**Hand-over after customer visit: robotic glove for hand rehabilitation**

The customer moulds small plastic and rubber parts and sews joint supports. They want their first powered product: a robotic glove that closes and opens the paralysed left hand of a stroke patient, at home or in a clinic. They plan 20,000 a year. It sells in the middle of the market, so cost matters, but families must trust it.

What it must do:
- Take each finger from straight to at least 150°, summed over its joints, and the thumb 90° across the palm, then open the hand again.
- Hold a 0.1 kg training ball at a fingertip.
- Close all five digits in 5 s or less. The therapist sets a slower stroke or a gentler grip.
- Let any digit be left out, without tools, by a patient with one good hand.
- Let the hand go within 2 s of a pause or loss of power.

Limits:
- No more than 200 g on the hand and 800 g in all.
- Anything that stands on the table fits 180 x 140 x 70 mm with its leads unplugged, since bed trays are crowded. The hand works up to 1 m from it.
- 2.5 hours of training on one charge, from the 5 V, 2 A USB-C chargers that wards already have.
- Fits fingers 60 to 68 mm round and thumbs 68 to 76 mm round.
- Used indoors, against sweaty skin, and wiped down between patients.

About the maker: they do not process thermoplastic elastomers, so any such part would come from a subcontractor. Skilled machinists are scarce in the sewing room, so long shaped seams are a problem.

## Design

**1. What the fingers ask for**

The worst case is the ball under the fingertip pad of the longest digit, 78 mm from its first driven joint: 0.1 kg x 9.81 x 0.078 m = 0.077 N m. The back of a finger also lengthens as it curls. At 150°, a line 8 mm above the finger's axis grows by 2.62 x 8 = 21 mm, and whatever lies there must follow.

**2. Air, with the power on the table**

Five geared motors pulling tendons would each need about 0.077 / 0.009 = 8.6 N on a 9 mm lever. That is easy to reach. But pulling both ways takes ten sheaths, and a geared drive does not let go by itself when power fails. Air needs one hose, gives way softly and can vent without current. Pump, solenoids and battery stand in a table unit; the glove carries no wires.

**3. A bellows on each digit**

A smooth tube on the back of the finger would have to stretch by 2.62 x 18.75 = 49 mm over 78 mm, or 63%. With a 0.4 mm wall of 35 MPa elastomer, 16.2 mm across, that takes about 440 N by its initial stiffness. Even if it softens to half of that, the 19 N from 100 kPa is far too little. So the wall is folded: 16.2 mm over the folds, 8 mm at the necks, 2.2 mm pitch, 0.4 mm thick, in TPU.

- Thrust: the mean of 16.2 mm outside the crests and 7.2 mm inside the necks is 11.7 mm, which gives 108 mm² x 0.1 MPa = 10.8 N. I estimate that 7.6 N is left at full curl, after the folds' own spring.
- Torque at full curl: 7.6 N x 18.75 mm, less 6.5 N of stretched fabric x 8 mm, is 0.09 N m. The fingertip is then about 78 x 2 / π = 50 mm from the first joint, where the ball needs 0.05 N m. Straight, it needs 0.077 and gets 10.8 N x 18.75 mm = 0.20 N m.
- Opening: at -40 kPa the pull is 108 x 0.04 = 4.3 N, or 0.081 N m, helped by folds and fabric.

**4. Links that are not tied to each other**

A pinned chain of fixed length would slide 21 mm along the finger. Instead, each acetal link is stitched by itself to stretch neoprene, and the links draw apart with the skin. ABS bands clip over the bellows' necks and snap into the links, every 13.8 mm (four folds) or 16 mm (five folds). At straight, tabs on each link lie on its neighbour's floor, so vacuum cannot bend the finger backwards.

The three long digits have six driven groups of folds and a range of 180°. The little finger has four and 170°, the thumb four and 100°.

**5. Sleeves, not a full glove**

Neoprene sleeves 1.5 mm thick go right round the digits. They measure about 56 mm round inside, and 64 mm on the thumb, so the digits in the brief stretch them by 6 to 21%. A palm strap holds the knuckles down. The cuff opens under the wrist and closes with a hook strap.

**6. Choosing digits by hand**

Separate solenoids for each digit would need four more hoses. At 16.7 mm² x 1.25 m of silicone, each weighs about 24 g. I use one hose, a distributor on the wrist and five quarter-turn valves. The price is that all open digits move together. A plain stopcock, shut under pressure, would keep its digit curled. The plug's bore is therefore a T, which joins a shut digit to a vent hole in the valve's side. That hole of 1.2 mm first lets out 1.13 mm² x 0.8 x 200 m/s = 180 mL/s, so the 14 mL in a curled digit leave in under 0.5 s by estimate. A single lug lets the plug in only the right way round. The vent has still to be tested for leaks.

The four finger valves stand 15.4 mm apart with 20 mm wings, so shut neighbours would collide if level. Tilting the valves 13° to the manifold steps them by 15.4 x sin 13° = 3.5 mm. With wings 2.4 mm thick, 1.1 mm stays free. A square neck trapped in the manifold's seam sets the angle. The valve's grip of about 25 N mm needs 2.5 N at a wing tip.

**7. Reversing the air, and letting go**

One diaphragm pump (4 L/min, +120 and -60 kPa) serves all five digits. Two three-way solenoids reverse it: pump and both solenoids close the hand, the pump alone opens it. Without current, pressure in the glove vents through the pump's flap valves to the room. They block the way back, so vacuum fades only through the relief valve's 0.15 mm bleed. A third such solenoid, rated to stay on for a whole session, must therefore join the hose line and open it to the room whenever its current stops. Its seat in the base, its branch of the hose line and a ninth core in the lead between the boards have still to be worked out.

A pressure sensor on the hose line governs grip and speed. A 110 kPa relief valve, below the pump's stall, backs it up.

Bellows and hose hold some 50 mL when straight and 80 mL when curled. At 100 kPa, twice the room's pressure, that takes 2 x 80 - 50 = 110 mL of free air. The pump gives 67 mL/s unloaded and about half that on average, so 3 to 4 s.

**8. Energy**

Pump 5 W for three quarters of the time, solenoids 3 W for half of it, and 0.3 W of electronics make 5.5 W. The third solenoid will add 1.5 W throughout. Two 18650 cells of 2.0 Ah would then last only 14.8 Wh / 7.0 W = 2.1 hours, so the pack has cells of 3.0 Ah: 22.2 Wh / 7.0 W = 3.2 hours, a fifth of which is spare for ageing and losses.

**9. The case**

The case measures 154 x 120 x 60 mm. The hose socket's nose, the strap eye and the stop button bring that to 159 x 129 x 67 mm. The pump hangs in a rubber sleeve against vibration. Hose socket and USB-C mouth lie on the seam, so both shells open straight from their moulds. The polycarbonate panel is moulded over its light guide, which leaves one flush face to wipe. Only the stop button stands up from it, on a seal.

**Making, at 20,000 a year**

- Shells, clamps, bands, root blocks, light mask, distributor and manifold: ABS, injection moulded, with snaps that draw with the mould or on simple slides.
- Links, tip holders, nipples, valve bodies, valve plugs and hose fittings: acetal, injection moulded, for springy hooks and low friction.
- Bellows: TPU, blow moulded in one piece by a subcontractor. The mouth is sized on the blow pin to 7.2 mm, for a 7.4 mm barbed spigot and a crimped brass ferrule.
- Pump sleeve: EPDM, transfer moulded. Valve seals: silicone, moulded.
- Fabric: neoprene, cut flat on steel-rule dies, so most seams are short and straight. The hand stretches the glove's back to shape.
- Bought: pump, solenoids, battery pack, stop button, relief valve, sensor, silicone tube, connectors, tray strap, and screws in two sizes.

**Assembly and service**

1. Crimp a nipple into each bellows and leak test it.
2. Sew the glove, closing the sleeves before any stiff piece goes on. Then tack on links and tip holders over a post.
3. Push each bellows into its tip holder, clip the bands over it and snap on the root block.
4. Load distributor, the four finger valves, thumb loop and hose into the manifold, screw it shut and push the finger tubes on the valves. Hang the thumb's valve on its own tube at the thumb. Fix the manifold to the wrist with hook tape, connect the remaining tube ends, then snap in the valve plugs.
5. Screw power board, battery, pump and solenoids into the base. Connect the tubes and leak test.
6. Fit panel, stop button, light mask and control board to the lid. Plug in the keyed leads and close the case with four screws from below, under the stick-on feet.

For service, peel off the feet. The lead between the boards and that of the stop button have loops, so the lid lifts before they are unplugged.

**Check against the brief**

| Target | Verdict |
|---|---|
| Finger 150°, thumb 90° | To be tested; designed for 170° or more, and 100° |
| Opens the hand | To be tested on stiff hands |
| 0.1 kg ball | To be tested; at full curl 0.04 N m is left over for the weight of a limp finger and its actuator, or some 80 g at the fingertip |
| Close in 5 s | To be tested; 3 to 4 s estimated |
| Adjustable speed and grip | To be tested; depends on the control software, which is not part of this design and must be written first |
| Leave a digit out, one-handed | To be tested; about 2.5 N at a valve wing by estimate |
| Let go within 2 s | To be tested for digits under pressure, under 1 s estimated with their valves open or shut; missed for a stop while vacuum opens the hand, which takes some 10 s to fade by estimate. The third solenoid, which is to cure that, is not yet in the model below, and holds up its release |
| 200 g and 800 g | Estimated 170 g and 690 g, some 710 g with the third solenoid; to be weighed |
| 180 x 140 x 70 mm | Met: 159 x 129 x 67 mm with the hose unplugged; its plug adds 22 mm |
| 1 m reach | Met: 1.25 m hose |
| 2.5 hours | To be tested; 3.2 hours by calculation with a new 3.0 Ah pack and the third solenoid, before losses in the regulator |
| USB-C, 5 V, 2 A | Not shown yet: the case has the opening, but receptacle and charging circuit must still be added to the power board. At 10 W, 22.2 Wh take at least 2.2 hours |
| Finger and thumb girths | To be tested on hands; the sleeves must stretch by 6 to 21% |
| Wiping and sweat | To be tested: the panel is flush, but some disinfectants craze polycarbonate and ABS. The customer must name the wipes in use; case, bellows folds, links and fabric then have to stand them and come clean |
| Middle price | Not costed; parts, moulds and sewing time have to be priced for 20,000 a year |

Trade-offs:
- The pause and power keys stop the pump only through the control program. The red stop button therefore breaks the current to pump and solenoids itself, and stays down until it is pressed again. Vacuum in the glove still takes its 10 s to fade until the third solenoid is built in.
- The bellows depend on an outside moulder.
- Thirty-one links and tip holders are tacked on each glove, a real load on a short-handed sewing room: 31 x 20,000 = 620,000 a year. This stays open; the customer must be asked whether programmable tacking machines or a subcontractor can take it on.
- The hose plug lets go at an estimated 22 N, more than the light unit's grip on the table, so one hand alone will struggle to unplug it unless the unit is tied down. A tug can also drag a loose unit off a bed tray. The eye on the back of its base therefore takes a 20 mm hook-and-loop strap, to be packed in the box but not in the model yet, that goes round the tray. At 22 N the eye's bar, 3.8 x 4 mm over a span of 22 mm, is bent with about 6 MPa, and ABS bears some 40. Eye and strap have still to be tested to hold more than 22 N.

design.py (build123d, millimetres) builds the pieces and their assembly, and ends with product, the parts list, where each made piece names the folder of its shop programs. Its other words: bodies: what moves as one, the first standing still; joins: how the copies of a body hold; joints: a tree, each at 0 in the pose drawn; stops: copies that meet at the end of a range; cables: drawn only; order: each copy with the way it comes from, and how far; show: about six seconds of the product at work; slings: cloth or cord fast to two bodies; bends: pressed aside as the other moves; yearly: how many are made in a year; spec: the ratings, loads, sizes and flows of such a product; drives: what moves each axis; tools: tool points with their payload. Part 1 of 3:

FILE: design.py
"""Pneumatic hand rehabilitation glove (left hand) with its table-top pump unit."""

import math
from collections import namedtuple
from functools import cache

from build123d import *


# ---------------------------------------------------------------- pump unit: case
CASE_X, CASE_Y = 77, 60  # half length and half width, over the bowed sides
END_CORNER, SIDE_CORNER = (74.5, 39.5), (58.5, 55)  # the two ends of a corner facet
CORNER_R = 3
BOTTOM_Z, SEAM_Z, SHOULDER_Z, TOP_Z = 2, 14, 57, 60
WALL, DRAFT = 2.2, 1
SHOULDER_IN = 0.5
BEVEL_IN, RIM_IN = 3, 6.2
STEP_IN, STEP_H = 3.8, 0.4  # the raised lip round the panel
LIP_H, LIP_IN, LIP_PLAY = 2, 1.2, 0.15
FLOOR_Z = BOTTOM_Z + WALL
PANEL_T, DECK_T = 1.5, 2
PANEL_Z = TOP_Z - PANEL_T
DECK_Z = PANEL_Z - DECK_T
CASE_SCREWS = [(i * 54.5, j * 44.5) for i in (-1, 1) for j in (-1, 1)]
TOWER_Z, TOWER_D, TOWER_BORE, TOWER_WEB = 45, 10.4, 7.2, 2
FOOT_D, FOOT_H = 10, 3
EYE, EYE_SLOT, EYE_BAR = (9, 30, 4), (22, 3), 3.8  # for the tray strap: reach, width and height; its slot; the bar outside it
VENTS, VENT = [(50 + 4.5 * k, y) for k in range(4) for y in (-26, -10)], (14, 2)  # slots in the floor, for the pump's air and the buzzer
BIG_SCREW, SMALL_SCREW = (2.9, 9.5, 5.5, 2.4), (2.2, 6.5, 4.2, 1.8)  # thread, length, head, head height
BIG_BOSS, SMALL_BOSS = (5.8, 2.3), (4.4, 1.75)  # outside and pilot hole
BIG_CLEAR, SMALL_CLEAR = 3.4, 2.7
RIB_T, CORE_TAPER = 1.3, 0.01  # ribs; draft of ribs, pins and bores, per mm

# ---------------------------------------------------------------- pump unit: panel
DISPLAY_X = 31
NUMERAL_Y, NUMERAL_XS = 22, (-15.5, -5.6, 5.6, 15.5)
SEGMENT_W, SEGMENT_L, SEGMENT_X, SEGMENT_Y = 1.2, 3.4, 2.9, 5
BAR_Y, BAR_X, BAR_PITCH = 32, 15, 3.1
STATE_X, STATE_PITCH = 27.3, 6.6
MODE_Y, MODE_PITCH = 10.3, 10.6
LEVELS, LEVEL_R, LEVEL_STEP = 9, 54, 5.2  # an arc of dashes whose lowest point is at y = 0
KEYS = [(DISPLAY_X + (k - 1.5) * 13.6, -32.3) for k in range(4)] + [(DISPLAY_X, -16)]  # touch keys
WINDOW_AT, WINDOW = (DISPLAY_X + 3, 16.5), (56, 39)
PANEL_GATE, MASK_GATE = (0, CASE_Y - RIM_IN - 3), (WINDOW_AT[0], WINDOW_AT[1] + WINDOW[1] / 2)
GUIDE_T, MASK_H, MASK_T, MASK_GAP, CELL_WALL, CELL_LEAST = 1, 5.7, 1.5, 0.3, 1.3, 2.4
PEGS, PEG_D, PEG_HOLE, PEG_SLOT = [(8, 11), (55, 11)], 2, 2.1, 2.8  # the mask pilots the control board by a hole and a slot
SPRING_D, SPRING_WIRE = 8, 0.4
STOP_AT, STOP_D, STOP_DEEP = (-42, 0), 16, 15  # the stop button's place, its barrel and how far that reaches under the panel's face
STOP_FLANGE, STOP_CAP = (20, 1.5), (14, 7)  # across and high
BOARD_T = 1.6
CONTROL_Z = PANEL_Z - GUIDE_T - MASK_H - MASK_GAP  # upper face of the control board
CONTROL_BOARD = (-14, -39, 64, 37)  # x0, y0, x1, y1
CONTROL_SCREWS = [(-1, -34), (-1, 32), (17, -19), (58, -19)]

# ---------------------------------------------------------------- pump unit: inside
PUMP_Y, PUMP_Z, PUMP_D = -25, 22, 28
PUMP_BACK, PUMP_HEAD, PUMP_FRONT = -62, -26, 2
PORT_PITCH = 14
SLEEVE_X, SLEEVE_L, SLEEVE_D, SLEEVE_GRIP = -32.5, 34, 33, 0.8
EAR_T, EAR_FITTED, EAR_W, COLLAR_D = 3, 2.5, 10.4, 8  # each ear is squeezed between a collar and a washer that seats on the boss
EARS = [(i * 11.5, j * 21.5) for i in (-1, 1) for j in (-1, 1)]
WASHER = (9, 3.2, 0.8)  # DIN 9021 M3
SOLENOID_X, SOLENOID, HEAD_D, HEAD_L = 27, (20, 13, 15), 11, 9  # front of the coil frame, its size, valve head
SOLENOID_MID = SOLENOID_X + SOLENOID[0] / 2
BATTERY_AT, BATTERY = (SLEEVE_X, 19.5), (67, 37, 18.6)
FENCE_H, GUSSET_L = 10, 4.4
CLAMP_W, CLAMP_T = 12, 2.4
BATTERY_SPAN, SOLENOID_SPAN = 47, 35
PAD_T, PAD_FITTED, PAD = 2, 1.4, (10, 24)
BATTERY_CLAMP_Z = FLOOR_Z + BATTERY[2] + PAD_FITTED
SOLENOID_CLAMP_Z = PUMP_Z + SOLENOID[2] / 2 + PAD_FITTED
POSTS = [*[(SLEEVE_X + x, PUMP_Y + y, PUMP_Z + EAR_FITTED / 2) for x, y in EARS],  # x, y and top of the bosses for pump and clamps
         *[(BATTERY_AT[0], BATTERY_AT[1] + s * BATTERY_SPAN / 2, BATTERY_CLAMP_Z) for s in (-1, 1)],
         *[(SOLENOID_MID, PUMP_Y + s * SOLENOID_SPAN / 2, SOLENOID_CLAMP_Z) for s in (-1, 1)]]
POST_HOLE, POST_CORE = 9.5, 3.4
WYE_AT, WYE_ANGLE, WYE_ARM = (42, PUMP_Y - 4, 42), 30, 6
SOCKET_D, SOCKET_BORE, SOCKET_DEEP, SOCKET_L, SOCKET_FLANGE = 9.6, 6.4, 10, 23.5, (12.6, 1.2)
SOCKET_CORNER = 2  # the socket's neck is square between its flanges, so that it cannot turn in the case
NOSE_L, NOSE_BEAD, BEAD_BACK = 5, 0.55, 1.6  # the socket's nose stands out of the case, with a bead for the plug's hooks
FLANGE_XS = (0.1 - NOSE_L, -NOSE_L - WALL - 0.45 - SOCKET_FLANGE[1])  # one flange on each side of the wall
RISER_XS, RISER_H = (-13, -20.5), 6
RELIEF_D, RELIEF_L = 8, 13
POWER_BOARD = (7, 8, 71, 38.5)  # x0, y0, x1, y1
POWER_Z = SEAM_Z - 1.6  # upper face of the power board: the USB-C mouth is centred on the seam
POWER_SCREWS = [(10.5, 33.5), (10.5, 11.5), (67, 33.5), (67, 11.5)]
USB_Y, USB_NOTCH = 22.5, (13.2, 7.2)  # USB Type-C plug body, 12.35 x 6.5
HEADER_H, HEADER_W, PLUG_H = 6, 4.5, 2  # JST PH, 2 mm pitch
HEADERS = {"battery": (3, 19.5, 33.5), "pump": (2, 18.5, 11.5), "press": (2, 27.5, 11.5), "draw": (2, 36.5, 11.5), "stop": (2, 13, 20), "link": (8, 35, 33.5)}  # ways, x, y
CONTROL_HEADER = (8, -8.5, 0)
LINK_WAYS = ("CHARGING", "SENSE", "GND", "+3V3", "DRAW", "PRESS", "PUMP", "AIR")  # the lead between the boards
SENSOR_AT, SENSOR, SENSOR_LEADS = (58, 34.3), (7, 7, 3.5), (10.4, 2.54)  # SOP-6 body; span and pitch of its leads

# ---------------------------------------------------------------- tubes
TUBE_D, TUBE_BORE = 5.5, 3
SWELL_D, SWELL_BORE = 6.3, 3.5  # where a tube is stretched over a barb
BARB_L, BARB_D, BARB_CREST, BARB_TIP, AIR_D = 5, 3.6, 4.1, 3.5, 1.7
PLUG_D, PLUG_L, GRIP_D, GRIP_L, GRIP_RIBS = 6.2, 9, 8.6, 17, 3  # hose plug, with a ribbed grip behind its hooks
ARM_W, ARM_T, YOKE_Z, YOKE_T, HOOK, HOOK_ANGLE = 4.2, 1, 6.5, 1.5, 0.5, 60  # the two hooks let go at about 22 N; the air pushes it with 4 N
ARM_R = SOCKET_D / 2 + NOSE_BEAD + 0.1
ORING, GROOVE = (4, 1.5), (4.1, 2, 5.5)  # bore and cord; groove diameter, width and place

# ---------------------------------------------------------------- actuators: y runs to the fingertip, z away from the finger
# Each digit has one straight, blow-moulded bellows of polyether TPU (90 Shore A, E = 35 MPa), closed at the tip.
FOLD_D, FOLD_PITCH, CREST_R = 16.2, 2.2, 0.75
NECK_D, ROOT_R, SKIN, BEAD_D = 8, 0.3, 0.4, 9.6  # the bead on the closed end snaps into the tip holder
PARTED_AT = 1.2  # it has no joints, but is drawn in sections, parted so far under each band, so that it can follow the hinges
BAND_L, BAND_W, BAND_TOP, BAND_H = 5, 14.6, 11, 8.3
DIMPLE_D, DIMPLE_H, DIMPLE_X = 2, 0.2, 2.4
BAND_MOUTH, LEG_T, CORE_HOLES = 7.3, 1.9, [(-4.3, 5, 2.6), (0, 6.1, 1.8), (4.3, 5, 2.6)]  # a band clips over the neck, and its barbed legs into a link
CATCH, CATCH_Z, SNAP_PLAY = 0.55, -7.2, 0.1
# The blue links are not tied to each other. Each is stitched on the stretch neoprene, so that they draw apart as the finger curls, like the skin under them.
LINK_Z, BED_Z, RAIL_Z, CHEEK_Z = -10, -8.6, -6.2, -4.2  # underside of a link, and the tops of its floor, rails and cheeks
LINK_W, RAIL_W, RAIL_GAP, CHEEK_L = 18, 17.2, 10.8, 8.6
NOSE_Y = (BAND_L + 4 * FOLD_PITCH) / 2  # a link's front end, ahead of its band
TAB_L, TAB_PLAY, LINK_PLAY = 2.4, 0.3, 0.1  # at straight, two tabs of each link lie on its neighbour's floor and stop it from bending back
STITCH_D, STITCH_X, STITCH_Y = 1.2, 2.4, 1.5
HOLDER_WALL, HOLDER_L, TOE_L = 1.7, 5.8, 4.5
BLOCK_W, BLOCK_L, BLOCK_WALL, BLOCK_REAR, BLOCK_WINDOW = 14.5, 13, 2, 2.8, (-6.8, 6.3)  # the window in each side, from and to z
BLOCK_COLLAR, TUBE_SLOT = (9, 1), 6.4
TAIL_W, TABLE, TAIL_STITCHES, LATCH_L, LATCH_H = 8, (11.1, 10), (-9.5, -4, 1.5, 7), 6.4, 1.4  # the first link runs back under the root block
NIPPLE_FLANGE, SPIGOT_D, SPIGOT_BORE = (9.8, 1.2), 7.4, 4.6  # the spigot is 0.2 larger than the mouth, whose bore is sized on the blow pin
SPIGOT_BARB, BARB_Y = (8, 2), -3.2  # across and long, and the place of its crest
FERRULE = (4.4, 0.4)  # length and wall; crimped behind the barb, it squeezes the mouth's wall by 25%
FLANGE_Y = BLOCK_REAR + 0.2 - BLOCK_L  # rear face of the nipple's flange
MOUTH_L = -FLANGE_Y - NIPPLE_FLANGE[1]  # the plain end of the bellows
CLOTH_T = 1.5
SOLE_Z = LINK_Z - CLOTH_T
TONGUE_W, TONGUE_Y = 16, 10.2  # where a knuckle panel laps on the glove's back
SEAM = 6  # allowance of the lapped seams
LAP_W, JOGGLE_L, JOGGLE_ANGLE = 13, 4, 30  # the tongue that dips under the next sleeve, and is sewn to it under a link
STALLS, TIP_SLEEVE_L = {"finger": (16.5, 14.5), "thumb": (19, 17)}, 47  # width and depth inside: 56 and 64 round before they stretch

# ---------------------------------------------------------------- glove
HAND_Z = 4.5
HAND = Location((-190.5, -62, HAND_Z))
Digit = namedtuple("Digit", "at heading slope roll folds curl")
# folds: behind each band and behind the tip holder; curl: the whole range, from straight.
SHORT, LONG = 4, 5  # folds in a group
LONG_FOLDS = (LONG, *[SHORT] * 5, LONG)
DIGITS = {
    "thumb": Digit((51.7, 9.2, 37.3), -30.5, 9.5, 35, (LONG, LONG, SHORT, SHORT, LONG), 100),
    "index": Digit((25.6, 31, 52.1), -9, 12, -5, LONG_FOLDS, 180),
    "middle": Digit((9.7, 36.5, 51.5), -1.5, 9, -2, LONG_FOLDS, 180),
    "ring": Digit((-9.7, 30.2, 49.1), 4.5, 7.5, -2.5, LONG_FOLDS, 180),
    "little": Digit((-28.2, 27.4, 42.5), 10.5, 12, -5, (LONG,) * 5, 170),
}
BODY_T, SIDE_SEAM_Z = 2, 17
BACK_ROWS = {  # y: the back of the hand, (x, z) from the little finger's seam to the thumb's
    -25: [(-21, 17), (-20.5, 28), (-17, 38.3), (-11, 44.4), (-3, 47.2), (8, 48.5), (20, 42.6), (30, 31.5), (34, 17)],
    -13: [(-23, 17), (-22, 29.8), (-17.5, 39.1), (-11, 42.8), (-2, 46.1), (11, 46), (24, 39.7), (36, 30), (41, 17)],
    2: [(-25.5, 17), (-24, 31.7), (-18.5, 37.3), (-10, 40.3), (1, 42.3), (17, 44.7), (31, 37), (44, 26.5), (49.5, 17)],
    20: [(-31, 17), (-28, 30.9), (-19.5, 33.7), (-9, 38.3), (6, 41.2), (25, 42.5), (40, 34.2), (53, 24.5), (57.5, 17)],
    35: [(-33.5, 17), (-29, 28.7), (-19, 31.1), (-9, 36.6), (8, 39.9), (26, 39.6), (46, 33.6), (58, 22.9), (61, 17)],
    49.5: [(-34.5, 17), (-30, 24.5), (-20, 29), (-10, 33.5), (8, 38.1), (28, 35.7), (49, 32.4), (62, 22.5), (65, 17)],
}
CUFF_Y, CUFF_L, FLAP_L, CUFF_R, FLAP_FLOOR, CUFF_SLIT = 7, 30, 26, 10, 14, 4  # the cuff opens under the wrist
STRAP_W, STRAP_Y, STRAP_LEGS = 20, 5, (2, 30)
PALM_AT, PALM_W, PALM_R, PALM_LEGS = (-34.5, 34, 4), 15, 8, (3, 58, 16.5)  # from the side seam, under the knuckles, up into the web of the thumb
WEB = [(-9.7, 29.5), (0, 35.3), (0, 50), (-1, 50), (-2, 42, 5), (-11.5, 41.5, 4), (-13, 47), (-16.1, 46.5), (-12.2, 36.7)]  # y along the thumb
WEB_TAB, WEB_FOLD = (38, 50), 120  # its allowance, from and to y, is folded down on the side of the thumb's sleeve

MANIFOLD = Location((-1, -22.9, 54.1)) * Rot(0, 0, 1) * Rot(-3.5, 0, 0) * Rot(0, -12, 0)
MANIFOLD_W, MANIFOLD_FRONT, MANIFOLD_BACK, MANIFOLD_H, MANIFOLD_T = 58, 11.5, -12, 6.5, 1.6
MANIFOLD_RS = (3, 7)  # front and rear corners
LABEL_IN, LABEL_T = 2.2, 0.5
VALVE_PITCH, VALVE_Y, REAR_X = 15.4, 17, 16
OUTLETS = dict(zip(("little", "ring", "middle", "index"), [(k - 1.5) * VALVE_PITCH for k in range(4)]))
MANIFOLD_SCREWS = [(i * VALVE_PITCH, 5) for i in (-1, 1)]
TUBE_HOLE = 5.8  # the two halves squeeze each rear tube on its barb
VALVE_ROLL = 13  # the valves stand upright on the sloping manifold, in steps of 3.5, so that the wings of shut neighbours pass each other by 1 mm
KEY, KEY_FLANGE = 5.6, (7, 1)  # a square neck, across its corners, between two flanges: the manifold's halves close on it and set that angle
GALLERY_Y, GALLERY_D, GALLERY_BORE, GALLERY_L = -5.1, 6.4, 3.6, 51.6
BUNG_L, BUNG_HEAD = 1.6, (4.6, 0.9)
BARREL_D, BARREL_ZS = 9.4, (-7.2, 5.2)
SEAT_D, SEAT_FLATS, GLAND_ZS = 7.2, 6.4, (-2.3, 3.7)
SEAL_D, SEAL_FLATS, SEAL_BORE, SEAL_L, SEAL_PORT = 7.3, 6.2, 4.55, 4.6, 2.1  # squeezed 20% at the ports and 14% at the flats, it fills 76% of the gland
STEM_D, COLLAR, PRONG_D, PRONG_SLOT, FLOOR_HOLE = 5, 7, 3.5, 1.7, 3.7  # the stem ends in two prongs
PRONG_BARB = (4.6, 2, 1.4)  # across, width and height: they snap under the body once, and lie free from then on
VALVE_VENT = 1.2  # in the body's side; a shut plug joins the digit to it
HUB_D, HUB_Z, WING_SPAN, WING_W, WING_H = 9.5, 12.1, 20, (4.6, 2.8), 2.4
LUG_W, LUG_H = 2, 1.5
THUMB_VALVE = Location((39.5, -22.5, 42.1)) * Rot(0, 0, -7.5) * Rot(-5, 0, 0) * Rot(0, 37, 0)
THUMB_LOOP = [(13, -49, 60.5), (25.5, -65, 61), (39.5, -62.5, 55.5), (42.5, -54.5, 49.5)]
COIL_AT, COIL_R, COIL_PITCH, COIL_ANGLES = (-135, -275), 42, 6.2, range(210, 1021, 45)  # the slack of the 1.25 m hose lies in a coil
HOSE_COIL = [(COIL_AT[0] + COIL_R * math.cos(math.radians(a)), COIL_AT[1] + COIL_R * math.sin(math.radians(a)), 3 + COIL_PITCH * (a - COIL_ANGLES[0]) / 360) for a in COIL_ANGLES]
HOSE_RUN = [(-209.5, -114, 53), (-215, -135, 38), (-215, -165, 17), (-206, -200, 6), (-190, -252, 3), *HOSE_COIL,
            (-62, -282, 7), (-10, -249.5, 3), (45.5, -204.5, 3), (95, -150, 3), (121, -105, 3), (130, -62, 3), (126, -24, 4.5), (116, -5, 10.5)]

ON_XY = (Align.CENTER, Align.CENTER, Align.MIN)


# ================================================================ shared features
def facing(origin, way):
    """A place whose z axis points the given way."""
    return Plane(origin, z_dir=way).location


def spot(place, x=0, y=0, z=0):
    return (place * Pos(x, y, z)).position


def way(place, x=0, y=0, z=0):
    return spot(place, x, y, z) - place.position


def turned(*profile):
    """A solid of revolution about z from (radius, z) corners."""
    with BuildPart() as solid:
        with BuildSketch(Plane.XZ):
            Polygon(*profile, align=None)
        revolve(axis=Axis.Z)
    return solid.part


def mirrored(*right):
    """A symmetric outline from the corners of its right half."""
    with BuildSketch() as outline:
        Polygon(*right, *[(-x, y) for x, y in right[::-1]], align=None)
    return outline.sketch


@cache
def barb(stem=1.5):
    """A hose barb on z = 0, with a stem that reaches back into its body."""
    return turned((0, -stem), (BARB_D / 2, -stem), (BARB_D / 2, BARB_L / 2), (BARB_CREST / 2, BARB_L / 2 + 0.3), (BARB_TIP / 2, BARB_L), (0, BARB_L))


def airway(start, end, d=AIR_D):
    start, end = Vector(start), Vector(end)
    return Solid.make_cylinder(d / 2, (end - start).length, Plane(start, z_dir=end - start))


def core_pin(start, end, d=AIR_D):
    """A drafted hole, d across at its far end."""
    start, end = Vector(start), Vector(end)
    length = (end - start).length
    return Solid.make_cone(d / 2 + CORE_TAPER * length, d / 2, length, Plane(start, z_dir=end - start))


def boss(size, height, depth=20):
    """A screw boss that stands on z = 0; its pilot hole reaches its foot, or depth at most."""
    outside, pilot = size
    floor = max(0, height - depth)
    hole = [(pilot / 2 + 0.3, height), (pilot / 2, height - 0.5), (pilot / 2 - CORE_TAPER * (height - floor), floor)]
    return turned((outside / 2 + CORE_TAPER * height, 0), (outside / 2, height), *hole, *[(0, floor), (0, 0)] * (floor > 0))


def rib(length, height, thick=RIB_T):
    """A drafted rib along x that stands on z = 0; thick is measured half way up."""
    with BuildPart() as solid:
        with BuildSketch():
            Rectangle(length, thick + height * math.tan(math.radians(0.6)))
        extrude(amount=height, taper=0.6)
    return solid.part


def tube(start, end, through=(), slack=1.0):
    """A tube from barb to barb; start and end are places at the barbs' feet, z along the barb."""
    ways = way(start, z=1), way(end, z=-1)
    first, last = spot(start, z=BARB_L - 1.2), spot(end, z=BARB_L - 1.2)
    with BuildPart() as part:
        with BuildLine() as path:
            Spline(first, *through, last, tangents=ways, tangent_scalars=(slack, slack))
        with BuildSketch(Plane(first, z_dir=ways[0])):
            Circle(TUBE_D / 2)
            Circle(TUBE_BORE / 2, mode=Mode.SUBTRACT)
        sweep(path=path.line)
        with Locations(start, end):
            add(turned((SWELL_BORE / 2, 0), (SWELL_D / 2, 0), (SWELL_D / 2, BARB_L - 2.4), (TUBE_D / 2 - 0.05, BARB_L - 1.2), (SWELL_BORE / 2, BARB_L - 1.2)))
    return part.part


def short_tube(length):
    """A straight tube along z, stretched over a barb at each end."""
    with BuildPart() as part:
        Cylinder(SWELL_D / 2, length, align=ON_XY)
        Cylinder(SWELL_BORE / 2, length, align=ON_XY, mode=Mode.SUBTRACT)
    return part.part


def make_screw(size):
    d, length, head, high = size
    return turned((0, -length), (0.1 * d, -length), (d / 2, 0.8 * d - length), (d / 2, 0), (head / 2, 0), (head / 2, 0.55 * high), (0.33 * head, high), (0, high))


# ================================================================ pump unit: case and panel
def case_plan(inset):
    """The eight-sided plan with its bowed sides, drawn in by inset."""
    ex, ey = END_CORNER[0] - inset, END_CORNER[1] - 0.35 * inset
    sx, sy = SIDE_CORNER[0] - 0.35 * inset, SIDE_CORNER[1] - inset
    with BuildSketch() as plan:
        with BuildLine():
            for s in (1, -1):
                ThreePointArc((s * ex, -s * ey), (s * (CASE_X - inset), 0), (s * ex, s * ey))
                Line((s * ex, s * ey), (s * sx, s * sy))
                ThreePointArc((s * sx, s * sy), (0, s * (CASE_Y - inset)), (-s * sx, s * sy))
                Line((-s * sx, s * sy), (-s * ex, s * ey))
        make_face()
        fillet(plan.vertices(), CORNER_R)
    return plan.sketch


def case_body(*levels):
    """The plan lofted through (z, inset) levels."""
    return Solid.make_loft([Pos(0, 0, z) * case_plan(inset).wire() for z, inset in levels], ruled=True)


def port_notches(reach=8):
    """The openings for the hose socket and the charging plug, half in each shell."""
    with BuildPart() as notches:
        with BuildSketch(Plane.YZ.offset(CASE_X - 5)):
            with Locations((0, SEAM_Z)):
                RectangleRounded(SOCKET_D + 0.1, SOCKET_D + 0.1, SOCKET_CORNER)
            with Locations((USB_Y, SEAM_Z)):
                RectangleRounded(*USB_NOTCH, 2.5)
        extrude(amount=reach)
    return notches.part


def make_upper_shell():
    with BuildPart() as shell:
        add(case_body((SEAM_Z, 0), (SHOULDER_Z, SHOULDER_IN), (TOP_Z - STEP_H - 0.6, BEVEL_IN - 1), (TOP_Z - STEP_H, BEVEL_IN)))
        add(case_body((TOP_Z - STEP_H, STEP_IN), (TOP_Z, STEP_IN + 0.2)))
        add(case_body((SEAM_Z - 1, WALL), (DECK_Z, WALL + SHOULDER_IN)), mode=Mode.SUBTRACT)
        add(case_body((SEAM_Z - 1, LIP_IN - LIP_PLAY - 0.05), (SEAM_Z + LIP_H + 0.2, LIP_IN - LIP_PLAY + 0.05)), mode=Mode.SUBTRACT)
        add(case_body((PANEL_Z, RIM_IN - 0.15), (TOP_Z + 1, RIM_IN - 0.25)), mode=Mode.SUBTRACT)
        with Locations(*[facing((x, y, DECK_Z), (0, 0, -1)) for x, y in CASE_SCREWS]):
            add(boss(BIG_BOSS, DECK_Z - TOWER_Z))
        with Locations(*[facing((x, y, DECK_Z), (0, 0, -1)) for x, y in CONTROL_SCREWS]):
            add(boss(SMALL_BOSS, DECK_Z - CONTROL_Z))
            Cylinder(SMALL_BOSS[1] / 2 - 0.05, 1.6, mode=Mode.SUBTRACT)
        with BuildSketch(Plane.XY.offset(DECK_Z)):  # openings under the panel
            with Locations(WINDOW_AT):
                RectangleRounded(WINDOW[0] + 0.4, WINDOW[1] + 0.4, 2)
            with Locations(*KEYS):
                Circle(SPRING_D / 2 + 0.6)
            with Locations(STOP_AT):
                Circle(STOP_D / 2 + 0.1)
            with Locations(PANEL_GATE, MASK_GATE):  # room for the gate marks
                Circle(2.5)
        extrude(amount=DECK_T, mode=Mode.SUBTRACT)
        add(port_notches(), mode=Mode.SUBTRACT)
    return shell.part


def post_core(top, grow=0):
    """Hollows a tall boss from the underside, up to a web below its pilot hole."""
    roof = top - POST_HOLE - RIB_T + grow
    return turned((0, BOTTOM_Z), (POST_CORE / 2 + grow, BOTTOM_Z), (POST_CORE / 2 + grow - CORE_TAPER * (roof - BOTTOM_Z), roof), (0, roof))


def make_base():
    battery_x, battery_y = BATTERY_AT
    with BuildPart() as base:
        add(case_body((BOTTOM_Z, 1.6), (BOTTOM_Z + 1.2, 0.4), (SEAM_Z, 0)))
        add(case_body((SEAM_Z, LIP_IN), (SEAM_Z + LIP_H, LIP_IN + 0.1)))
        add(case_body((FLOOR_Z, WALL + 0.4), (SEAM_Z + LIP_H + 1, WALL)), mode=Mode.SUBTRACT)
        with Locations((CASE_X, (USB_Y + USB_NOTCH[0] / 2 - SOCKET_FLANGE[0] / 2) / 2, SEAM_Z)):  # the lip stops at the ports
            Box(10, USB_Y + USB_NOTCH[0] / 2 + SOCKET_FLANGE[0] / 2 + 2, 5, align=ON_XY, mode=Mode.SUBTRACT)
        add(port_notches(), mode=Mode.SUBTRACT)
        # screw towers with the feet over their mouths
        lean = (TOWER_Z - FLOOR_Z) * CORE_TAPER
        with Locations(*CASE_SCREWS):
            add(turned((0, FLOOR_Z), (TOWER_D / 2, FLOOR_Z), (TOWER_D / 2 - lean, TOWER_Z), (0, TOWER_Z)))
            add(turned((0, BOTTOM_Z), (FOOT_D / 2 + 0.2, BOTTOM_Z), (FOOT_D / 2 + 0.15, FOOT_H), (TOWER_BORE / 2, FOOT_H), (TOWER_BORE / 2 - lean, TOWER_Z - TOWER_WEB),
                       (BIG_CLEAR / 2, TOWER_Z - TOWER_WEB), (BIG_CLEAR / 2, TOWER_Z), (0, TOWER_Z)), mode=Mode.SUBTRACT)
        with BuildSketch(Plane.XY.offset(BOTTOM_Z)):
            with Locations(*VENTS):
                SlotOverall(*VENT, rotation=90)
        extrude(amount=WALL, mode=Mode.SUBTRACT)
        # an eye for the tray strap; its top lies on the seam, so that the base draws
        reach, width, height = EYE
        with BuildSketch(Plane.XY.offset(SEAM_Z)) as eye:
            with Locations((0, CASE_Y + reach)):
                Rectangle(width, reach + 2, align=(Align.CENTER, Align.MAX))
            fillet(eye.vertices().group_by(Axis.Y)[-1], 3)
            with Locations((0, CASE_Y + reach - EYE_BAR - EYE_SLOT[1] / 2)):
                RectangleRounded(*EYE_SLOT, 1, mode=Mode.SUBTRACT)
        extrude(amount=-height)
        # bosses for pump, clamps and power board
        collar_h = PUMP_Z - EAR_FITTED / 2 - FLOOR_Z
        with Locations(*[(SLEEVE_X + x, PUMP_Y + y, FLOOR_Z) for x, y in EARS]):
            add(turned((2, 0), (COLLAR_D / 2 + CORE_TAPER * collar_h, 0), (COLLAR_D / 2, collar_h), (2, collar_h)))
        for x, y, top in POSTS:
            with Locations((x, y, FLOOR_Z)):
                add(boss(BIG_BOSS, top - FLOOR_Z, POST_HOLE))
            with Locations((x, y, 0)):
                add(post_core(top), mode=Mode.SUBTRACT)
        with Locations(*[(x, y, FLOOR_Z) for x, y in POWER_SCREWS]):
            add(boss(SMALL_BOSS, POWER_Z - BOARD_T - FLOOR_Z))
        # gusseted fences round the battery and a cradle under the solenoids
        sides = [Location((battery_x + i * 24, battery_y + j * (BATTERY[1] / 2 + 1), FLOOR_Z), 90 * j) for i, j in ((-1, -1), (1, -1), (1, 1), (-0.5, 1))]
        ends = [Location((battery_x + i * (BATTERY[0] / 2 + 1), battery_y + j * 7, FLOOR_Z), 90 - 90 * i) for i in (-1, 1) for j in (-1, 1)]
        with Locations(*[fence * Rot(0, 0, 90) for fence in sides + ends]):
            add(rib(8, FENCE_H))
        with Locations(*[fence * Pos(GUSSET_L / 2, 0, 0) for fence in sides + ends]):
            add(rib(GUSSET_L, FENCE_H))
        seat_z = PUMP_Z - SOLENOID[2] / 2
        with Locations(*[Location((SOLENOID_MID + s * 7, PUMP_Y, FLOOR_Z), 90) for s in (-1, 1)]):
            add(rib(PORT_PITCH + SOLENOID[1] + 6, seat_z + 2.5 - FLOOR_Z))
        with Locations((SOLENOID_MID, PUMP_Y, seat_z)):
            Box(SOLENOID[0], PORT_PITCH + SOLENOID[1] + 0.3, 3, align=ON_XY, mode=Mode.SUBTRACT)
    return base.part


def lights():
    """Every lit mark of the display as (x, y, angle, length, width): 28 segments, colon, battery bars, run, pause, modes, levels."""
    strokes = [(0, SEGMENT_Y, 0), (SEGMENT_X, SEGMENT_Y / 2, 90), (SEGMENT_X, -SEGMENT_Y / 2, 90), (0, -SEGMENT_Y, 0), (-SEGMENT_X, -SEGMENT_Y / 2, 90), (-SEGMENT_X, SEGMENT_Y / 2, 90), (0, 0, 0)]
    marks = [(n + x, NUMERAL_Y + y, a, SEGMENT_L, SEGMENT_W) for n in NUMERAL_XS for x, y, a in strokes]
    marks += [(0, NUMERAL_Y + s * 2, 90, 1.4, SEGMENT_W) for s in (1, -1)]
    marks += [(BAR_X + k * BAR_PITCH, BAR_Y, 90, 2.8, 1.4) for k in (-1, 0, 1)]
    marks += [(STATE_X, NUMERAL_Y + s * STATE_PITCH / 2, 90, 2.6, 2.2) for s in (1, -1)]  # plain windows behind the printed signs
    marks += [(k * MODE_PITCH, MODE_Y, 0, 3.6, 2.6) for k in (-1, 0, 1)]  # plain windows behind the printed signs
    turns = [(k - LEVELS // 2) * LEVEL_STEP for k in range(LEVELS)]
    marks += [(LEVEL_R * math.sin(math.radians(t)), LEVEL_R * (1 - math.cos(math.radians(t))), t, SEGMENT_L, SEGMENT_W) for t in turns]
    return [(DISPLAY_X + x, *rest) for x, *rest in marks]


def light_marks(marks):
    faces = [Location((x, y), angle) * Face.make_rect(length, width) for x, y, angle, length, width in marks]
    with BuildSketch() as sketch:
        add(faces)
    return sketch.sketch


def light_cells():
    """Shorter than the marks, which leaves room for the walls between them."""
    return light_marks([(x, y, angle, max(length - 0.8, CELL_LEAST), width + 0.2) for x, y, angle, length, width in lights()])


def make_panel():
    with BuildPart() as panel:
        with BuildSketch():
            add(case_plan(RIM_IN))
            add(light_marks(lights()), mode=Mode.SUBTRACT)
            with Locations(STOP_AT):
                Circle(STOP_D / 2 + 0.6, mode=Mode.SUBTRACT)  # lets the button's snap bead through to the deck
        extrude(amount=PANEL_T)
    return panel.part


def make_light_guide():
    """A milky plate with a bar for each mark."""
    with BuildPart() as guide:
        with BuildSketch():
            with Locations(WINDOW_AT):
                RectangleRounded(*WINDOW, 2)
        extrude(amount=-GUIDE_T)
        extrude(light_marks(lights()), amount=PANEL_T)
    return guide.part


def make_light_mask():
    """A cell round each LED, which widens toward it. Two pointed pegs find the board before the LEDs reach their cells."""
    numerals = 2 * (NUMERAL_XS[-1] + SEGMENT_X) + SEGMENT_W + 2 * CELL_WALL, 2 * SEGMENT_Y + SEGMENT_W + 2 * CELL_WALL
    blocks = [((0, NUMERAL_Y), numerals), ((BAR_X, BAR_Y - 1), (2 * BAR_PITCH + 1.4 + 2 * CELL_WALL, 4.8 + 2 * CELL_WALL)),
              ((STATE_X, NUMERAL_Y), (2.2 + 2 * CELL_WALL, STATE_PITCH + 2.6 + 2 * CELL_WALL)), *[((k * MODE_PITCH, MODE_Y), (3.6 + 2 * CELL_WALL, 2.6 + 2 * CELL_WALL)) for k in (-1, 0, 1)]]
    sweep_angle = LEVELS * LEVEL_STEP - 1
    with BuildPart() as mask:
        with BuildSketch():
            with Locations(WINDOW_AT):
                RectangleRounded(*WINDOW, 2)
        extrude(amount=-MASK_T)
        for (x, y), size in blocks:
            with BuildSketch(Plane.XY.offset(-MASK_T)):
                with Locations((DISPLAY_X + x, y)):
                    Rectangle(*size)
            extrude(amount=MASK_T - MASK_H, taper=DRAFT)
        with BuildSketch(Plane.XY.offset(-MASK_T)):
            SlotArc(Edge.make_circle(LEVEL_R, Plane((DISPLAY_X, LEVEL_R)), 270 - sweep_angle / 2, 270 + sweep_angle / 2), SEGMENT_W + 2 * CELL_WALL)
        extrude(amount=MASK_T - MASK_H, taper=DRAFT)
        extrude(light_cells(), amount=-MASK_H, taper=-0.6, mode=Mode.SUBTRACT)
        with Locations(*PEGS):
            through = -MASK_H - MASK_GAP - BOARD_T
            add(turned((0, through - 1.2), (0.4, through - 1.2), (PEG_D / 2, through), (PEG_D / 2, -MASK_H), (PEG_D / 2 + 0.3, -MASK_T), (0, -MASK_T)))
    return mask.part


def make_stop_button():
    """Latching switch with its flange on z = 0; it snaps under the deck."""
    r, catch, (flange_d, flange_t), (cap_d, cap_h) = STOP_D / 2, -PANEL_T - DECK_T - 0.05, STOP_FLANGE, STOP_CAP
    with BuildPart() as button:
        add(turned((0, -STOP_DEEP), (r, -STOP_DEEP), (r, catch - 2), (r + 0.4, catch - 0.4), (r + 0.4, catch), (r, catch), (r, 0), (flange_d / 2, 0), (flange_d / 2, flange_t),
                   (cap_d / 2, flange_t), (cap_d / 2, cap_h - 0.5), (cap_d / 2 - 0.5, cap_h), (0, cap_h)))
        with Locations(*[(0, s * 3, -STOP_DEEP - 1.5) for s in (-1, 1)]):  # solder tags
            Box(2.8, 0.5, 4)
    return button.part


def make_touch_spring():
    with BuildPart() as spring:
        with BuildSketch():
            Circle(SPRING_D / 2)
            Circle(SPRING_D / 2 - SPRING_WIRE, mode=Mode.SUBTRACT)
        extrude(amount=PANEL_Z - CONTROL_Z)
    return spring.part


def bare_board(edges, screws):
    x0, y0, x1, y1 = edges
    with BuildPart() as board:
        with BuildSketch():
            with Locations(((x0 + x1) / 2, (y0 + y1) / 2)):
                Rectangle(x1 - x0, y1 - y0)
            with Locations(*screws):
                Circle(SMALL_CLEAR / 2, mode=Mode.SUBTRACT)
        extrude(amount=BOARD_T)
    return board.part


def make_control_board():
    with BuildPart() as board:
        add(bare_board(CONTROL_BOARD, CONTROL_SCREWS))
        with BuildSketch():
            with Locations(PEGS[0]):
                Circle(PEG_HOLE / 2)
            with Locations(PEGS[1]):
                SlotOverall(PEG_SLOT, PEG_HOLE)
        extrude(amount=BOARD_T, mode=Mode.SUBTRACT)
    return board.part


def make_power_board():
    return bare_board(POWER_BOARD, POWER_SCREWS)


def make_header(ways):
    """JST PH top-entry header, with the slot that keys its plug."""
    with BuildPart() as header:
        Box(2 * ways + 1.9, HEADER_W, HEADER_H, align=ON_XY)
        with Locations((0, 0, 1.5)):
            Box(2 * ways + 0.9, HEADER_W - 1, HEADER_H, align=ON_XY, mode=Mode.SUBTRACT)
            with Locations((0, -2, 0)):
                Box(2 * ways - 2.8, 1, HEADER_H, align=ON_XY, mode=Mode.SUBTRACT)
    return header.part


def make_lead_plug(ways):
    """JST PHR housing, as it sits in its header."""
    with BuildPart() as plug:
        with Locations((0, 0, 1.5)):
            Box(2 * ways + 0.94, HEADER_W - 1, HEADER_H - 1.5, align=ON_XY)
            with Locations((0, -1.75, 0)):
                Box(2 * ways - 3, 1, HEADER_H - 1.5, align=ON_XY)
        with Locations((0, 0, HEADER_H)):
            Box(2 * ways + 1.9, HEADER_W, PLUG_H, align=ON_XY)
    return plug.part


# ================================================================ pump unit: air and power
def make_pump():
    """Diaphragm pump along x, with its pressure and suction ports side by side."""
    with BuildPart() as pump:
        with Locations(facing((0, 0, 0), (1, 0, 0))):
            add(turned((0, PUMP_BACK - 2), (4, PUMP_BACK - 2), (4, PUMP_BACK), (PUMP_D / 2 - 1, PUMP_BACK), (PUMP_D / 2, PUMP_BACK + 1), (PUMP_D / 2, PUMP_HEAD - 1), (PUMP_D / 2 - 1, PUMP_HEAD - 0.5),
                       (PUMP_D / 2, PUMP_HEAD), (PUMP_D / 2, PUMP_FRONT - 1), (PUMP_D / 2 - 1, PUMP_FRONT), (0, PUMP_FRONT)))
        for y in (-PORT_PITCH / 2, PORT_PITCH / 2):
            with Locations(facing((PUMP_FRONT, y, 0), (1, 0, 0))):
                add(barb())
            add(airway((PUMP_FRONT - 4, y, 0), (PUMP_FRONT + BARB_L, y, 0)), mode=Mode.SUBTRACT)
        with Locations(*[(PUMP_BACK - 1.5, s * 9, 0) for s in (-1, 1)]):  # solder tags
            Box(4, 0.5, 2.8)
    return pump.part


def make_pump_sleeve():
    with BuildPart() as sleeve:
        with BuildSketch():
            with Locations(*[(x, 0) for x, y in EARS if y > 0]):
                SlotCenterToCenter(2 * EARS[-1][1], EAR_W, rotation=90)
            with Locations(*EARS):
                Circle(BIG_BOSS[0] / 2 + 0.05, mode=Mode.SUBTRACT)
        extrude(amount=EAR_T / 2, both=True)
        Cylinder(SLEEVE_D / 2, SLEEVE_L, rotation=(0, 90, 0))
        Cylinder((PUMP_D - SLEEVE_GRIP) / 2, SLEEVE_L, rotation=(0, 90, 0), mode=Mode.SUBTRACT)
    return sleeve.part


SOLENOID_COMMON = facing((-HEAD_L, 0, 0), (-1, 0, 0))
SOLENOID_TOP = facing((-HEAD_L / 2, 0, HEAD_D / 2), (0, 0, 1))
SOLENOID_TAIL = facing((SOLENOID[0], 0, 0), (1, 0, 0))


def make_solenoid():
    """Three-way valve: its nose, on the pump, is open to the tail at rest and to the top under current."""
    with BuildPart() as valve:
        Box(*SOLENOID, align=(Align.MIN, Align.CENTER, Align.CENTER))
        add(airway((0, 0, 0), (-HEAD_L, 0, 0), HEAD_D))
        for port in (SOLENOID_COMMON, SOLENOID_TOP, SOLENOID_TAIL):
            with Locations(port):
                add(barb())
            add(airway(spot(port, z=-2), spot(port, z=BARB_L)), mode=Mode.SUBTRACT)
    return valve.part


def make_filter():
    return turned((BARB_D / 2, 0), (4.5, 0), (4.5, 9), (0, 9), (0, BARB_L + 0.5), (BARB_D / 2, BARB_L + 0.5))


WYE_PORTS = [Rot(0, 0, a) * facing((WYE_ARM, 0, 0), (1, 0, 0)) for a in (180, -WYE_ANGLE, WYE_ANGLE)]  # pressure, vacuum, outlet


def make_wye():
    with BuildPart() as wye:
        Sphere(2.9)
        for port in WYE_PORTS:
            with Locations(port):
                add(barb(WYE_ARM - 1))
        for port in WYE_PORTS:
            add(airway(spot(port, z=-WYE_ARM), spot(port, z=BARB_L)), mode=Mode.SUBTRACT)
        Sphere(1.4, mode=Mode.SUBTRACT)
    return wye.part


def make_relief_valve():
    with BuildPart() as valve:
        add(turned((0, -RELIEF_L), (RELIEF_D / 2 - 1, -RELIEF_L), (RELIEF_D / 2, 1 - RELIEF_L), (RELIEF_D / 2, 0), (0, 0)))
        add(barb())
        add(airway((0, 0, -3), (0, 0, BARB_L)), mode=Mode.SUBTRACT)
    return valve.part


SENSOR_PORT = Pos(0, 0, SENSOR[2])


def make_pressure_sensor():
    span, pitch = SENSOR_LEADS
    with BuildPart() as sensor:
        Box(*SENSOR, align=ON_XY)
        with GridLocations(0, pitch, 1, 3):
            Box(span, 0.5, 0.3, align=ON_XY)
        with Locations(SENSOR_PORT):
            add(barb())
        add(airway(spot(SENSOR_PORT, z=-1), spot(SENSOR_PORT, z=BARB_L)), mode=Mode.SUBTRACT)
    return sensor.part


def make_battery():
    with BuildPart() as pack:
        with BuildSketch(Plane.YZ):
            SlotOverall(BATTERY[1], BATTERY[2])
        extrude(amount=BATTERY[0] / 2, both=True)
    return pack.part


def clamp_bar(span, rib_h):
    with BuildPart() as bar:
        with BuildSketch():
            RectangleRounded(CLAMP_W, span + 8, 3)
            with Locations((0, span / 2), (0, -span / 2)):
                Circle(BIG_CLEAR / 2, mode=Mode.SUBTRACT)
        extrude(amount=CLAMP_T)
        with Locations(*[Location((s * 4.6, 0, CLAMP_T), 90) for s in (-1, 1)]):
            add(rib(span, rib_h, 1.4))
    return bar.part


def make_battery_clamp():
    return clamp_bar(BATTERY_SPAN, 5)


def make_solenoid_clamp():
    return clamp_bar(SOLENOID_SPAN, 2)


def make_pad():
    """Foam that the clamps squeeze."""
    with BuildPart() as pad:
        with BuildSketch():
            RectangleRounded(*PAD, 1)
        extrude(amount=-PAD_T)
    return pad.part


SOCKET_RISERS = [facing((x, 0, RISER_H), (0, 0, 1)) for x in RISER_XS]
SOCKET_TAIL = facing((-SOCKET_L, 0, 0), (-1, 0, 0))


def make_hose_socket():
    """Its mouth is at x = 0; one barb rises to the solenoids and one to the pressure sensor, and the last feeds the relief valve."""
    flange_d, flange_t = SOCKET_FLANGE
    r, ramp = SOCKET_D / 2, NOSE_BEAD / math.tan(math.radians(HOOK_ANGLE))
    flanges = [corner for x in FLANGE_XS[::-1] for corner in ((r, x), (flange_d / 2, x + 0.05), (flange_d / 2, x + flange_t - 0.05), (r, x + flange_t))]
    bead = [(r, -BEAD_BACK - ramp), (r + NOSE_BEAD, -BEAD_BACK), (r + NOSE_BEAD, 0.5 - BEAD_BACK), (r - 0.1, 0)]
    with BuildPart() as socket:
        with Locations(facing((0, 0, 0), (1, 0, 0))):
            add(turned((0, -SOCKET_L), (3, -SOCKET_L), (3, -SOCKET_DEEP - 1), (r, -SOCKET_DEEP), *flanges, *bead, (0, 0)))
        with BuildSketch(Plane.YZ.offset(FLANGE_XS[0] + 0.1)):
            RectangleRounded(SOCKET_D, SOCKET_D, SOCKET_CORNER)
        extrude(amount=FLANGE_XS[1] + flange_t - FLANGE_XS[0] - 0.2)
        with Locations(*SOCKET_RISERS):
            add(barb(RISER_H - 1))
        with Locations(SOCKET_TAIL):
            add(barb())
        with Locations(facing((0, 0, 0), (1, 0, 0))):
            add(turned((0, -SOCKET_DEEP - 1), (SOCKET_BORE / 2, 0.6 - SOCKET_DEEP), (SOCKET_BORE / 2, -0.6), (SOCKET_BORE / 2 + 0.4, 0), (0, 0)), mode=Mode.SUBTRACT)
        add([core_pin(start, (RISER_XS[1] - 2, 0, 0), AIR_D + 0.1) for start in ((-SOCKET_DEEP, 0, 0), spot(SOCKET_TAIL, z=BARB_L))], mode=Mode.SUBTRACT)
        add([core_pin(spot(riser, z=BARB_L), spot(riser, z=-RISER_H), AIR_D - 0.1) for riser in SOCKET_RISERS], mode=Mode.SUBTRACT)
    return socket.part


def make_hose_plug():
    """Along z, with its shoulder on z = 0."""
    root, width, at = GROOVE
    r, waist, pitch = PLUG_D / 2, GRIP_D / 2 - 1, (GRIP_L - YOKE_Z) / GRIP_RIBS
    ribs = [(radius, YOKE_Z + k * pitch - back) for k in range(1, GRIP_RIBS + 1) for radius, back in ((waist, 1.6), (GRIP_D / 2, 1.3), (GRIP_D / 2, 0.2), (waist, 0))]
    with BuildPart() as plug:
        add(turned((0, -PLUG_L), (r - 0.5, -PLUG_L), (r, 0.6 - PLUG_L), (r, -at - width / 2), (root / 2, -at - width / 2), (root / 2, width / 2 - at), (r, width / 2 - at), (r, 0),
                   (GRIP_D / 2, 0), (GRIP_D / 2, 1.5), (waist, 2.5), *ribs, (0, GRIP_L)))
        with BuildSketch(Plane.XZ):  # a yoke with two springy hooks
            tip, catch = ARM_R - 0.1 - HOOK, -BEAD_BACK - 0.05
            back = catch - HOOK / math.tan(math.radians(HOOK_ANGLE))
            add(mirrored((ARM_R - 0.6, YOKE_Z - YOKE_T), (ARM_R, YOKE_Z - YOKE_T - 0.6), (ARM_R, catch + 0.07), (tip, back), (tip, back - 0.4), (ARM_R + 0.1, back - 1.5),
                         (ARM_R + ARM_T, back - 1.5), (ARM_R + ARM_T, YOKE_Z - 0.6), (ARM_R + ARM_T - 0.6, YOKE_Z)))
        extrude(amount=ARM_W / 2, both=True)
        with Locations((0, 0, GRIP_L)):
            add(barb())
        add(airway((0, 0, -PLUG_L), (0, 0, GRIP_L + BARB_L)), mode=Mode.SUBTRACT)
    return plug.part


def make_o_ring():
    with BuildPart() as ring:
        Torus((ORING[0] + ORING[1]) / 2, ORING[1] / 2)
    return ring.part


def make_foot():
    return turned((0, -FOOT_H), (0.42 * FOOT_D, -FOOT_H), (FOOT_D / 2, 0), (0, 0))


def make_washer():
    outside, bore, thick = WASHER
    return turned((bore / 2, 0), (outside / 2, 0), (outside / 2, thick), (bore / 2, thick))


# ================================================================ actuators
def group_ys(folds):
    """Where each group of folds begins."""
    return [sum(folds[:k]) * FOLD_PITCH + k * BAND_L for k in range(len(folds))]


def bellows_body(folds, inset=0):
    """A whole bellows as a solid along y, drawn in by inset."""
    neck, root, crest = NECK_D / 2 - inset, ROOT_R + inset, CREST_R - inset
    root_at, crest_at, bead_at = NECK_D / 2 + ROOT_R, FOLD_D / 2 - CREST_R, BEAD_D / 2 - CREST_R  # the radii of the arcs' centres
    flank = math.atan2(FOLD_PITCH / 2, crest_at - root_at) - math.asin((ROOT_R + CREST_R) / math.hypot(FOLD_PITCH / 2, crest_at - root_at))
    sin, cos = math.sin(flank), math.cos(flank)
    with BuildPart() as body:
        with BuildSketch():
            with BuildLine():
                swell = neck + (SPIGOT_BARB[0] - SPIGOT_D) / 2  # the mouth has a groove for the nipple's barb
                at = Polyline((0, -MOUTH_L), (neck, -MOUTH_L), (neck, BARB_Y - 0.6), (swell, BARB_Y - 0.1), (swell, BARB_Y + 0.2), (neck, BARB_Y + 1.1)) @ 1
                for start, count in zip(group_ys(folds), folds):
                    at = Line(at, (neck, start)) @ 1
                    for k in range(count):
                        middle, end = start + (k + 0.5) * FOLD_PITCH, start + (k + 1) * FOLD_PITCH
                        at = RadiusArc(at, (root_at - root * sin, end - FOLD_PITCH + root * cos), root) @ 1
                        at = Line(at, (crest_at + crest * sin, middle - crest * cos)) @ 1
                        at = ThreePointArc(at, (crest_at + crest, middle), (crest_at + crest * sin, middle + crest * cos)) @ 1
                        at = Line(at, (root_at - root * sin, end - root * cos)) @ 1
                        at = RadiusArc(at, (neck, end), root) @ 1
                at = Line(at, (neck, end + HOLDER_WALL + SNAP_PLAY)) @ 1
                hollow = Vector(root_at, at.Y)
                bead = Vector(bead_at, at.Y + math.sqrt((ROOT_R + CREST_R) ** 2 - (root_at - bead_at) ** 2))
                at = RadiusArc(at, hollow + root * (bead - hollow).normalized(), root) @ 1
                at = ThreePointArc(at, bead + (crest, 0), bead + (0, crest)) @ 1
                Polyline(at, (0, at.Y), (0, -MOUTH_L))
            make_face()
        revolve(axis=Axis.Y)
    return body.part


def bellows_section(folds, k):
    """The k-th group of folds of a bellows, which begins at y = 0, with the neck behind it."""
    start = PARTED_AT - BAND_L if k else -MOUTH_L
    end = folds[k] * FOLD_PITCH + (BAND_L if k == len(folds) - 1 else PARTED_AT)
    with BuildPart() as section:
        with Locations((0, -group_ys(folds)[k], 0)):
            add(bellows_body(folds))
            add(bellows_body(folds, SKIN), mode=Mode.SUBTRACT)
        with Locations((0, (start + end) / 2, 0)):
            Box(2 * FOLD_D, end - start, 2 * FOLD_D, mode=Mode.INTERSECT)
    return section.part


SECTIONS = {"Root": (LONG_FOLDS, 0), "Short": (LONG_FOLDS, 1), "Long": (DIGITS["little"].folds, 1), "Tip": (DIGITS["thumb"].folds, 4)}


def make_bellows_section(kind):
    return bellows_section(*SECTIONS[kind])

def make_clip_band():
    flat, side = BAND_TOP / 2, BAND_W / 2
    with BuildPart() as band:
        with BuildSketch(Plane.XZ) as outline:
            add(mirrored((BAND_MOUTH / 2, 0), (BAND_MOUTH / 2, -2.1), (side - LEG_T, -4), (side - LEG_T, BED_Z), (side - 0.2, BED_Z),
                         (side + CATCH, CATCH_Z - 0.3), (side + CATCH, CATCH_Z), (side, CATCH_Z), (side, BAND_H - (side - flat)), (flat, BAND_H)))
            fillet([v for v in outline.vertices() if v.Y > 1], 0.8)
            Circle(NECK_D / 2, mode=Mode.SUBTRACT)
            for x, z, d in CORE_HOLES:
                with Locations((x, z)):
                    Circle(d / 2, mode=Mode.SUBTRACT)
        extrude(amount=BAND_L / 2, both=True)
        with Locations((-DIMPLE_X, 0, BAND_H), (DIMPLE_X, 0, BAND_H)):
            add(turned((0, -DIMPLE_H), (DIMPLE_D / 2 - 0.4, -DIMPLE_H), (DIMPLE_D / 2, 0), (0, 0)), mode=Mode.SUBTRACT)
    return band.part


def stitch_holes(*ys):
    return [core_pin((s * STITCH_X, y, SOLE_Z), (s * STITCH_X, y, BED_Z), STITCH_D) for y in ys for s in (-1, 1)]


def link_rear(folds):
    """Where a link with so many folds behind its band meets the one before."""
    return NOSE_Y - BAND_L - folds * FOLD_PITCH


def rails(rear=None, front=None):
    """A floor with two rails, from y = 0 to the ends given. The rails' outer halves run on as tabs at the rear, and their inner halves at the front."""
    inner, outer, split = RAIL_GAP / 2, RAIL_W / 2, (RAIL_GAP + RAIL_W) / 4
    left, right, point, room = split - TAB_PLAY / 2, split + TAB_PLAY / 2, 0.5, TAB_L + LINK_PLAY
    start, end = rear + LINK_PLAY if rear else 0, front or 0
    back = [(inner, rear + room), (right, rear + room), (right, rear - TAB_L + 2 * point), (right + point, rear - TAB_L), (outer, rear - TAB_L)] if rear else [(inner, 0), (outer, 0)]
    nose = [(outer, end - room), (left, end - room), (left, end + TAB_L - 2 * point), (left - point, end + TAB_L), (inner, end + TAB_L)] if front else [(outer, 0), (inner, 0)]
    with BuildPart() as frame:
        with BuildSketch(Plane.XY.offset(BED_Z)):
            Polygon(*back, *nose, align=None)
        extrude(amount=RAIL_Z - BED_Z)
        fillet(frame.faces().sort_by(Axis.X)[-1].edges().group_by(Axis.Z)[-1], 0.7)
        mirror(about=Plane.YZ)
        with Locations((0, start, LINK_Z)):
            Box(RAIL_W, end - start, BED_Z - LINK_Z, align=(Align.CENTER, Align.MIN, Align.MIN))
    return frame.part


def link(frame):
    """A frame with the cheeks that take a band at y = 0."""
    wall = BAND_W / 2 + SNAP_PLAY
    with BuildPart() as body:
        with BuildSketch(Plane.XY.offset(BED_Z)) as plan:
            RectangleRounded(LINK_W, CHEEK_L, 1.2)
        extrude(amount=CHEEK_Z - BED_Z, taper=2)
        fillet(body.edges().group_by(Axis.Z)[-1], 0.8)
        with BuildSketch(Plane.XZ):  # room for the folds
            add(mirrored((RAIL_GAP / 2, BED_Z), (RAIL_GAP / 2, RAIL_Z), (wall, CHEEK_Z)))
        extrude(amount=CHEEK_L, both=True, mode=Mode.SUBTRACT)
        extrude(plan.sketch, amount=LINK_Z - BED_Z, taper=2)
        add(frame)
        with BuildSketch(Plane.XY.offset(BED_Z)):  # pocket for the band's legs
            Rectangle(2 * wall, BAND_L + SNAP_PLAY)
        extrude(amount=CHEEK_Z - BED_Z, taper=-0.6, mode=Mode.SUBTRACT)
        add(barb_slots(), mode=Mode.SUBTRACT)
    return body.part


def barb_slots():
    """Open from below; their roofs catch the band's barbs."""
    with BuildPart() as slots:
        with BuildSketch(Plane.XY.offset(CATCH_Z + 0.05)):
            with Locations(*[(s * (BAND_W + CATCH - 0.4) / 2, 0) for s in (-1, 1)]):
                Rectangle(CATCH + 0.5, BAND_L + 2 * SNAP_PLAY)
        extrude(amount=LINK_Z - CATCH_Z - 0.05, taper=-0.6)
    return slots.part


def make_blue_link(folds=SHORT):
    with BuildPart() as blue:
        add(link(rails(link_rear(folds), NOSE_Y)))
        add(stitch_holes(-STITCH_Y, STITCH_Y), mode=Mode.SUBTRACT)
    return blue.part


FIRST_BAND = LONG * FOLD_PITCH + BAND_L / 2


def make_root_link():
    """The first link, with the root block's face at y = 0. Its tail is sewn on the glove's back in four rows and carries the block."""
    half, table_y, heel = TABLE[0] / 2, -BLOCK_L / 2, TONGUE_Y - 0.2
    with BuildPart() as root:
        with BuildSketch(Plane.XY.offset(BED_Z)):
            with Locations((0, table_y)):
                Rectangle(*TABLE)
            add(mirrored((TAIL_W / 2, table_y), (TAIL_W / 2, 1), (RAIL_GAP / 2 + 1, heel - 2), (RAIL_GAP / 2 + 1, heel)))
        extrude(amount=SOLE_Z - BED_Z, taper=0.6)
        with BuildSketch(Plane.XZ.offset(-table_y)):
            add(mirrored((half + CATCH, BED_Z - LATCH_H), (half + CATCH, BED_Z - LATCH_H + 0.4), (half - 0.1, BED_Z)))
        extrude(amount=LATCH_L / 2, both=True)
        with Locations((0, FIRST_BAND, 0)):
            add(link(rails(front=NOSE_Y)))
        add(stitch_holes(*TAIL_STITCHES, TONGUE_Y + SEAM), mode=Mode.SUBTRACT)
    return root.part


def holder_chamber():
    """The room for the bead, open from below."""
    with BuildPart() as chamber:
        with BuildSketch(Plane.XY.offset(LINK_Z)):
            with Locations((0, (HOLDER_L - BAND_L) / 2)):
                Rectangle(BAND_W - 2 * HOLDER_WALL, HOLDER_L - 2 * HOLDER_WALL + 0.1)
        extrude(amount=BAND_H - HOLDER_WALL - 0.4 - LINK_Z, taper=0.6)
    return chamber.part


def make_tip_holder():
    """The last link and the bellows' end stop in one piece, with a toe to sew on."""
    rear, front = -BAND_L / 2, HOLDER_L - BAND_L / 2
    with BuildPart() as holder:
        with BuildSketch(Plane.XY.offset(BED_Z)):
            with Locations((0, rear)):
                Rectangle(BAND_W, HOLDER_L, align=(Align.CENTER, Align.MIN))
        extrude(amount=BAND_H - BED_Z, taper=0.6)
        with BuildSketch(Plane.XZ):  # the same bevels as a band's
            add(mirrored((BAND_TOP / 2 + BAND_H - BED_Z, BED_Z), (BAND_TOP / 2, BAND_H)))
        extrude(amount=HOLDER_L, both=True, mode=Mode.INTERSECT)
        fillet([e for e in holder.faces().sort_by(Axis.Y)[-1].edges() if e.center().Z > BED_Z + 1], 1)
        with BuildSketch(Plane.XY.offset(LINK_Z)) as toe:
            with Locations((0, rear)):
                Rectangle(BAND_W, HOLDER_L + TOE_L, align=(Align.CENTER, Align.MIN))
            fillet(toe.vertices().group_by(Axis.Y)[-1], TOE_L - 1)
        extrude(amount=BED_Z - LINK_Z)
        add(rails(link_rear(LONG)))
        add(holder_chamber(), mode=Mode.SUBTRACT)
        with Locations(facing((0, rear, 0), (0, 1, 0))):
            r = (NECK_D + SNAP_PLAY) / 2
            add(turned((0, 0), (r + 0.5, 0), (r, 0.7), (r, HOLDER_WALL + 0.3), (0, HOLDER_WALL + 0.3)), mode=Mode.SUBTRACT)
        add(stitch_holes(rear - STITCH_Y, front + STITCH_Y), mode=Mode.SUBTRACT)
    return holder.part
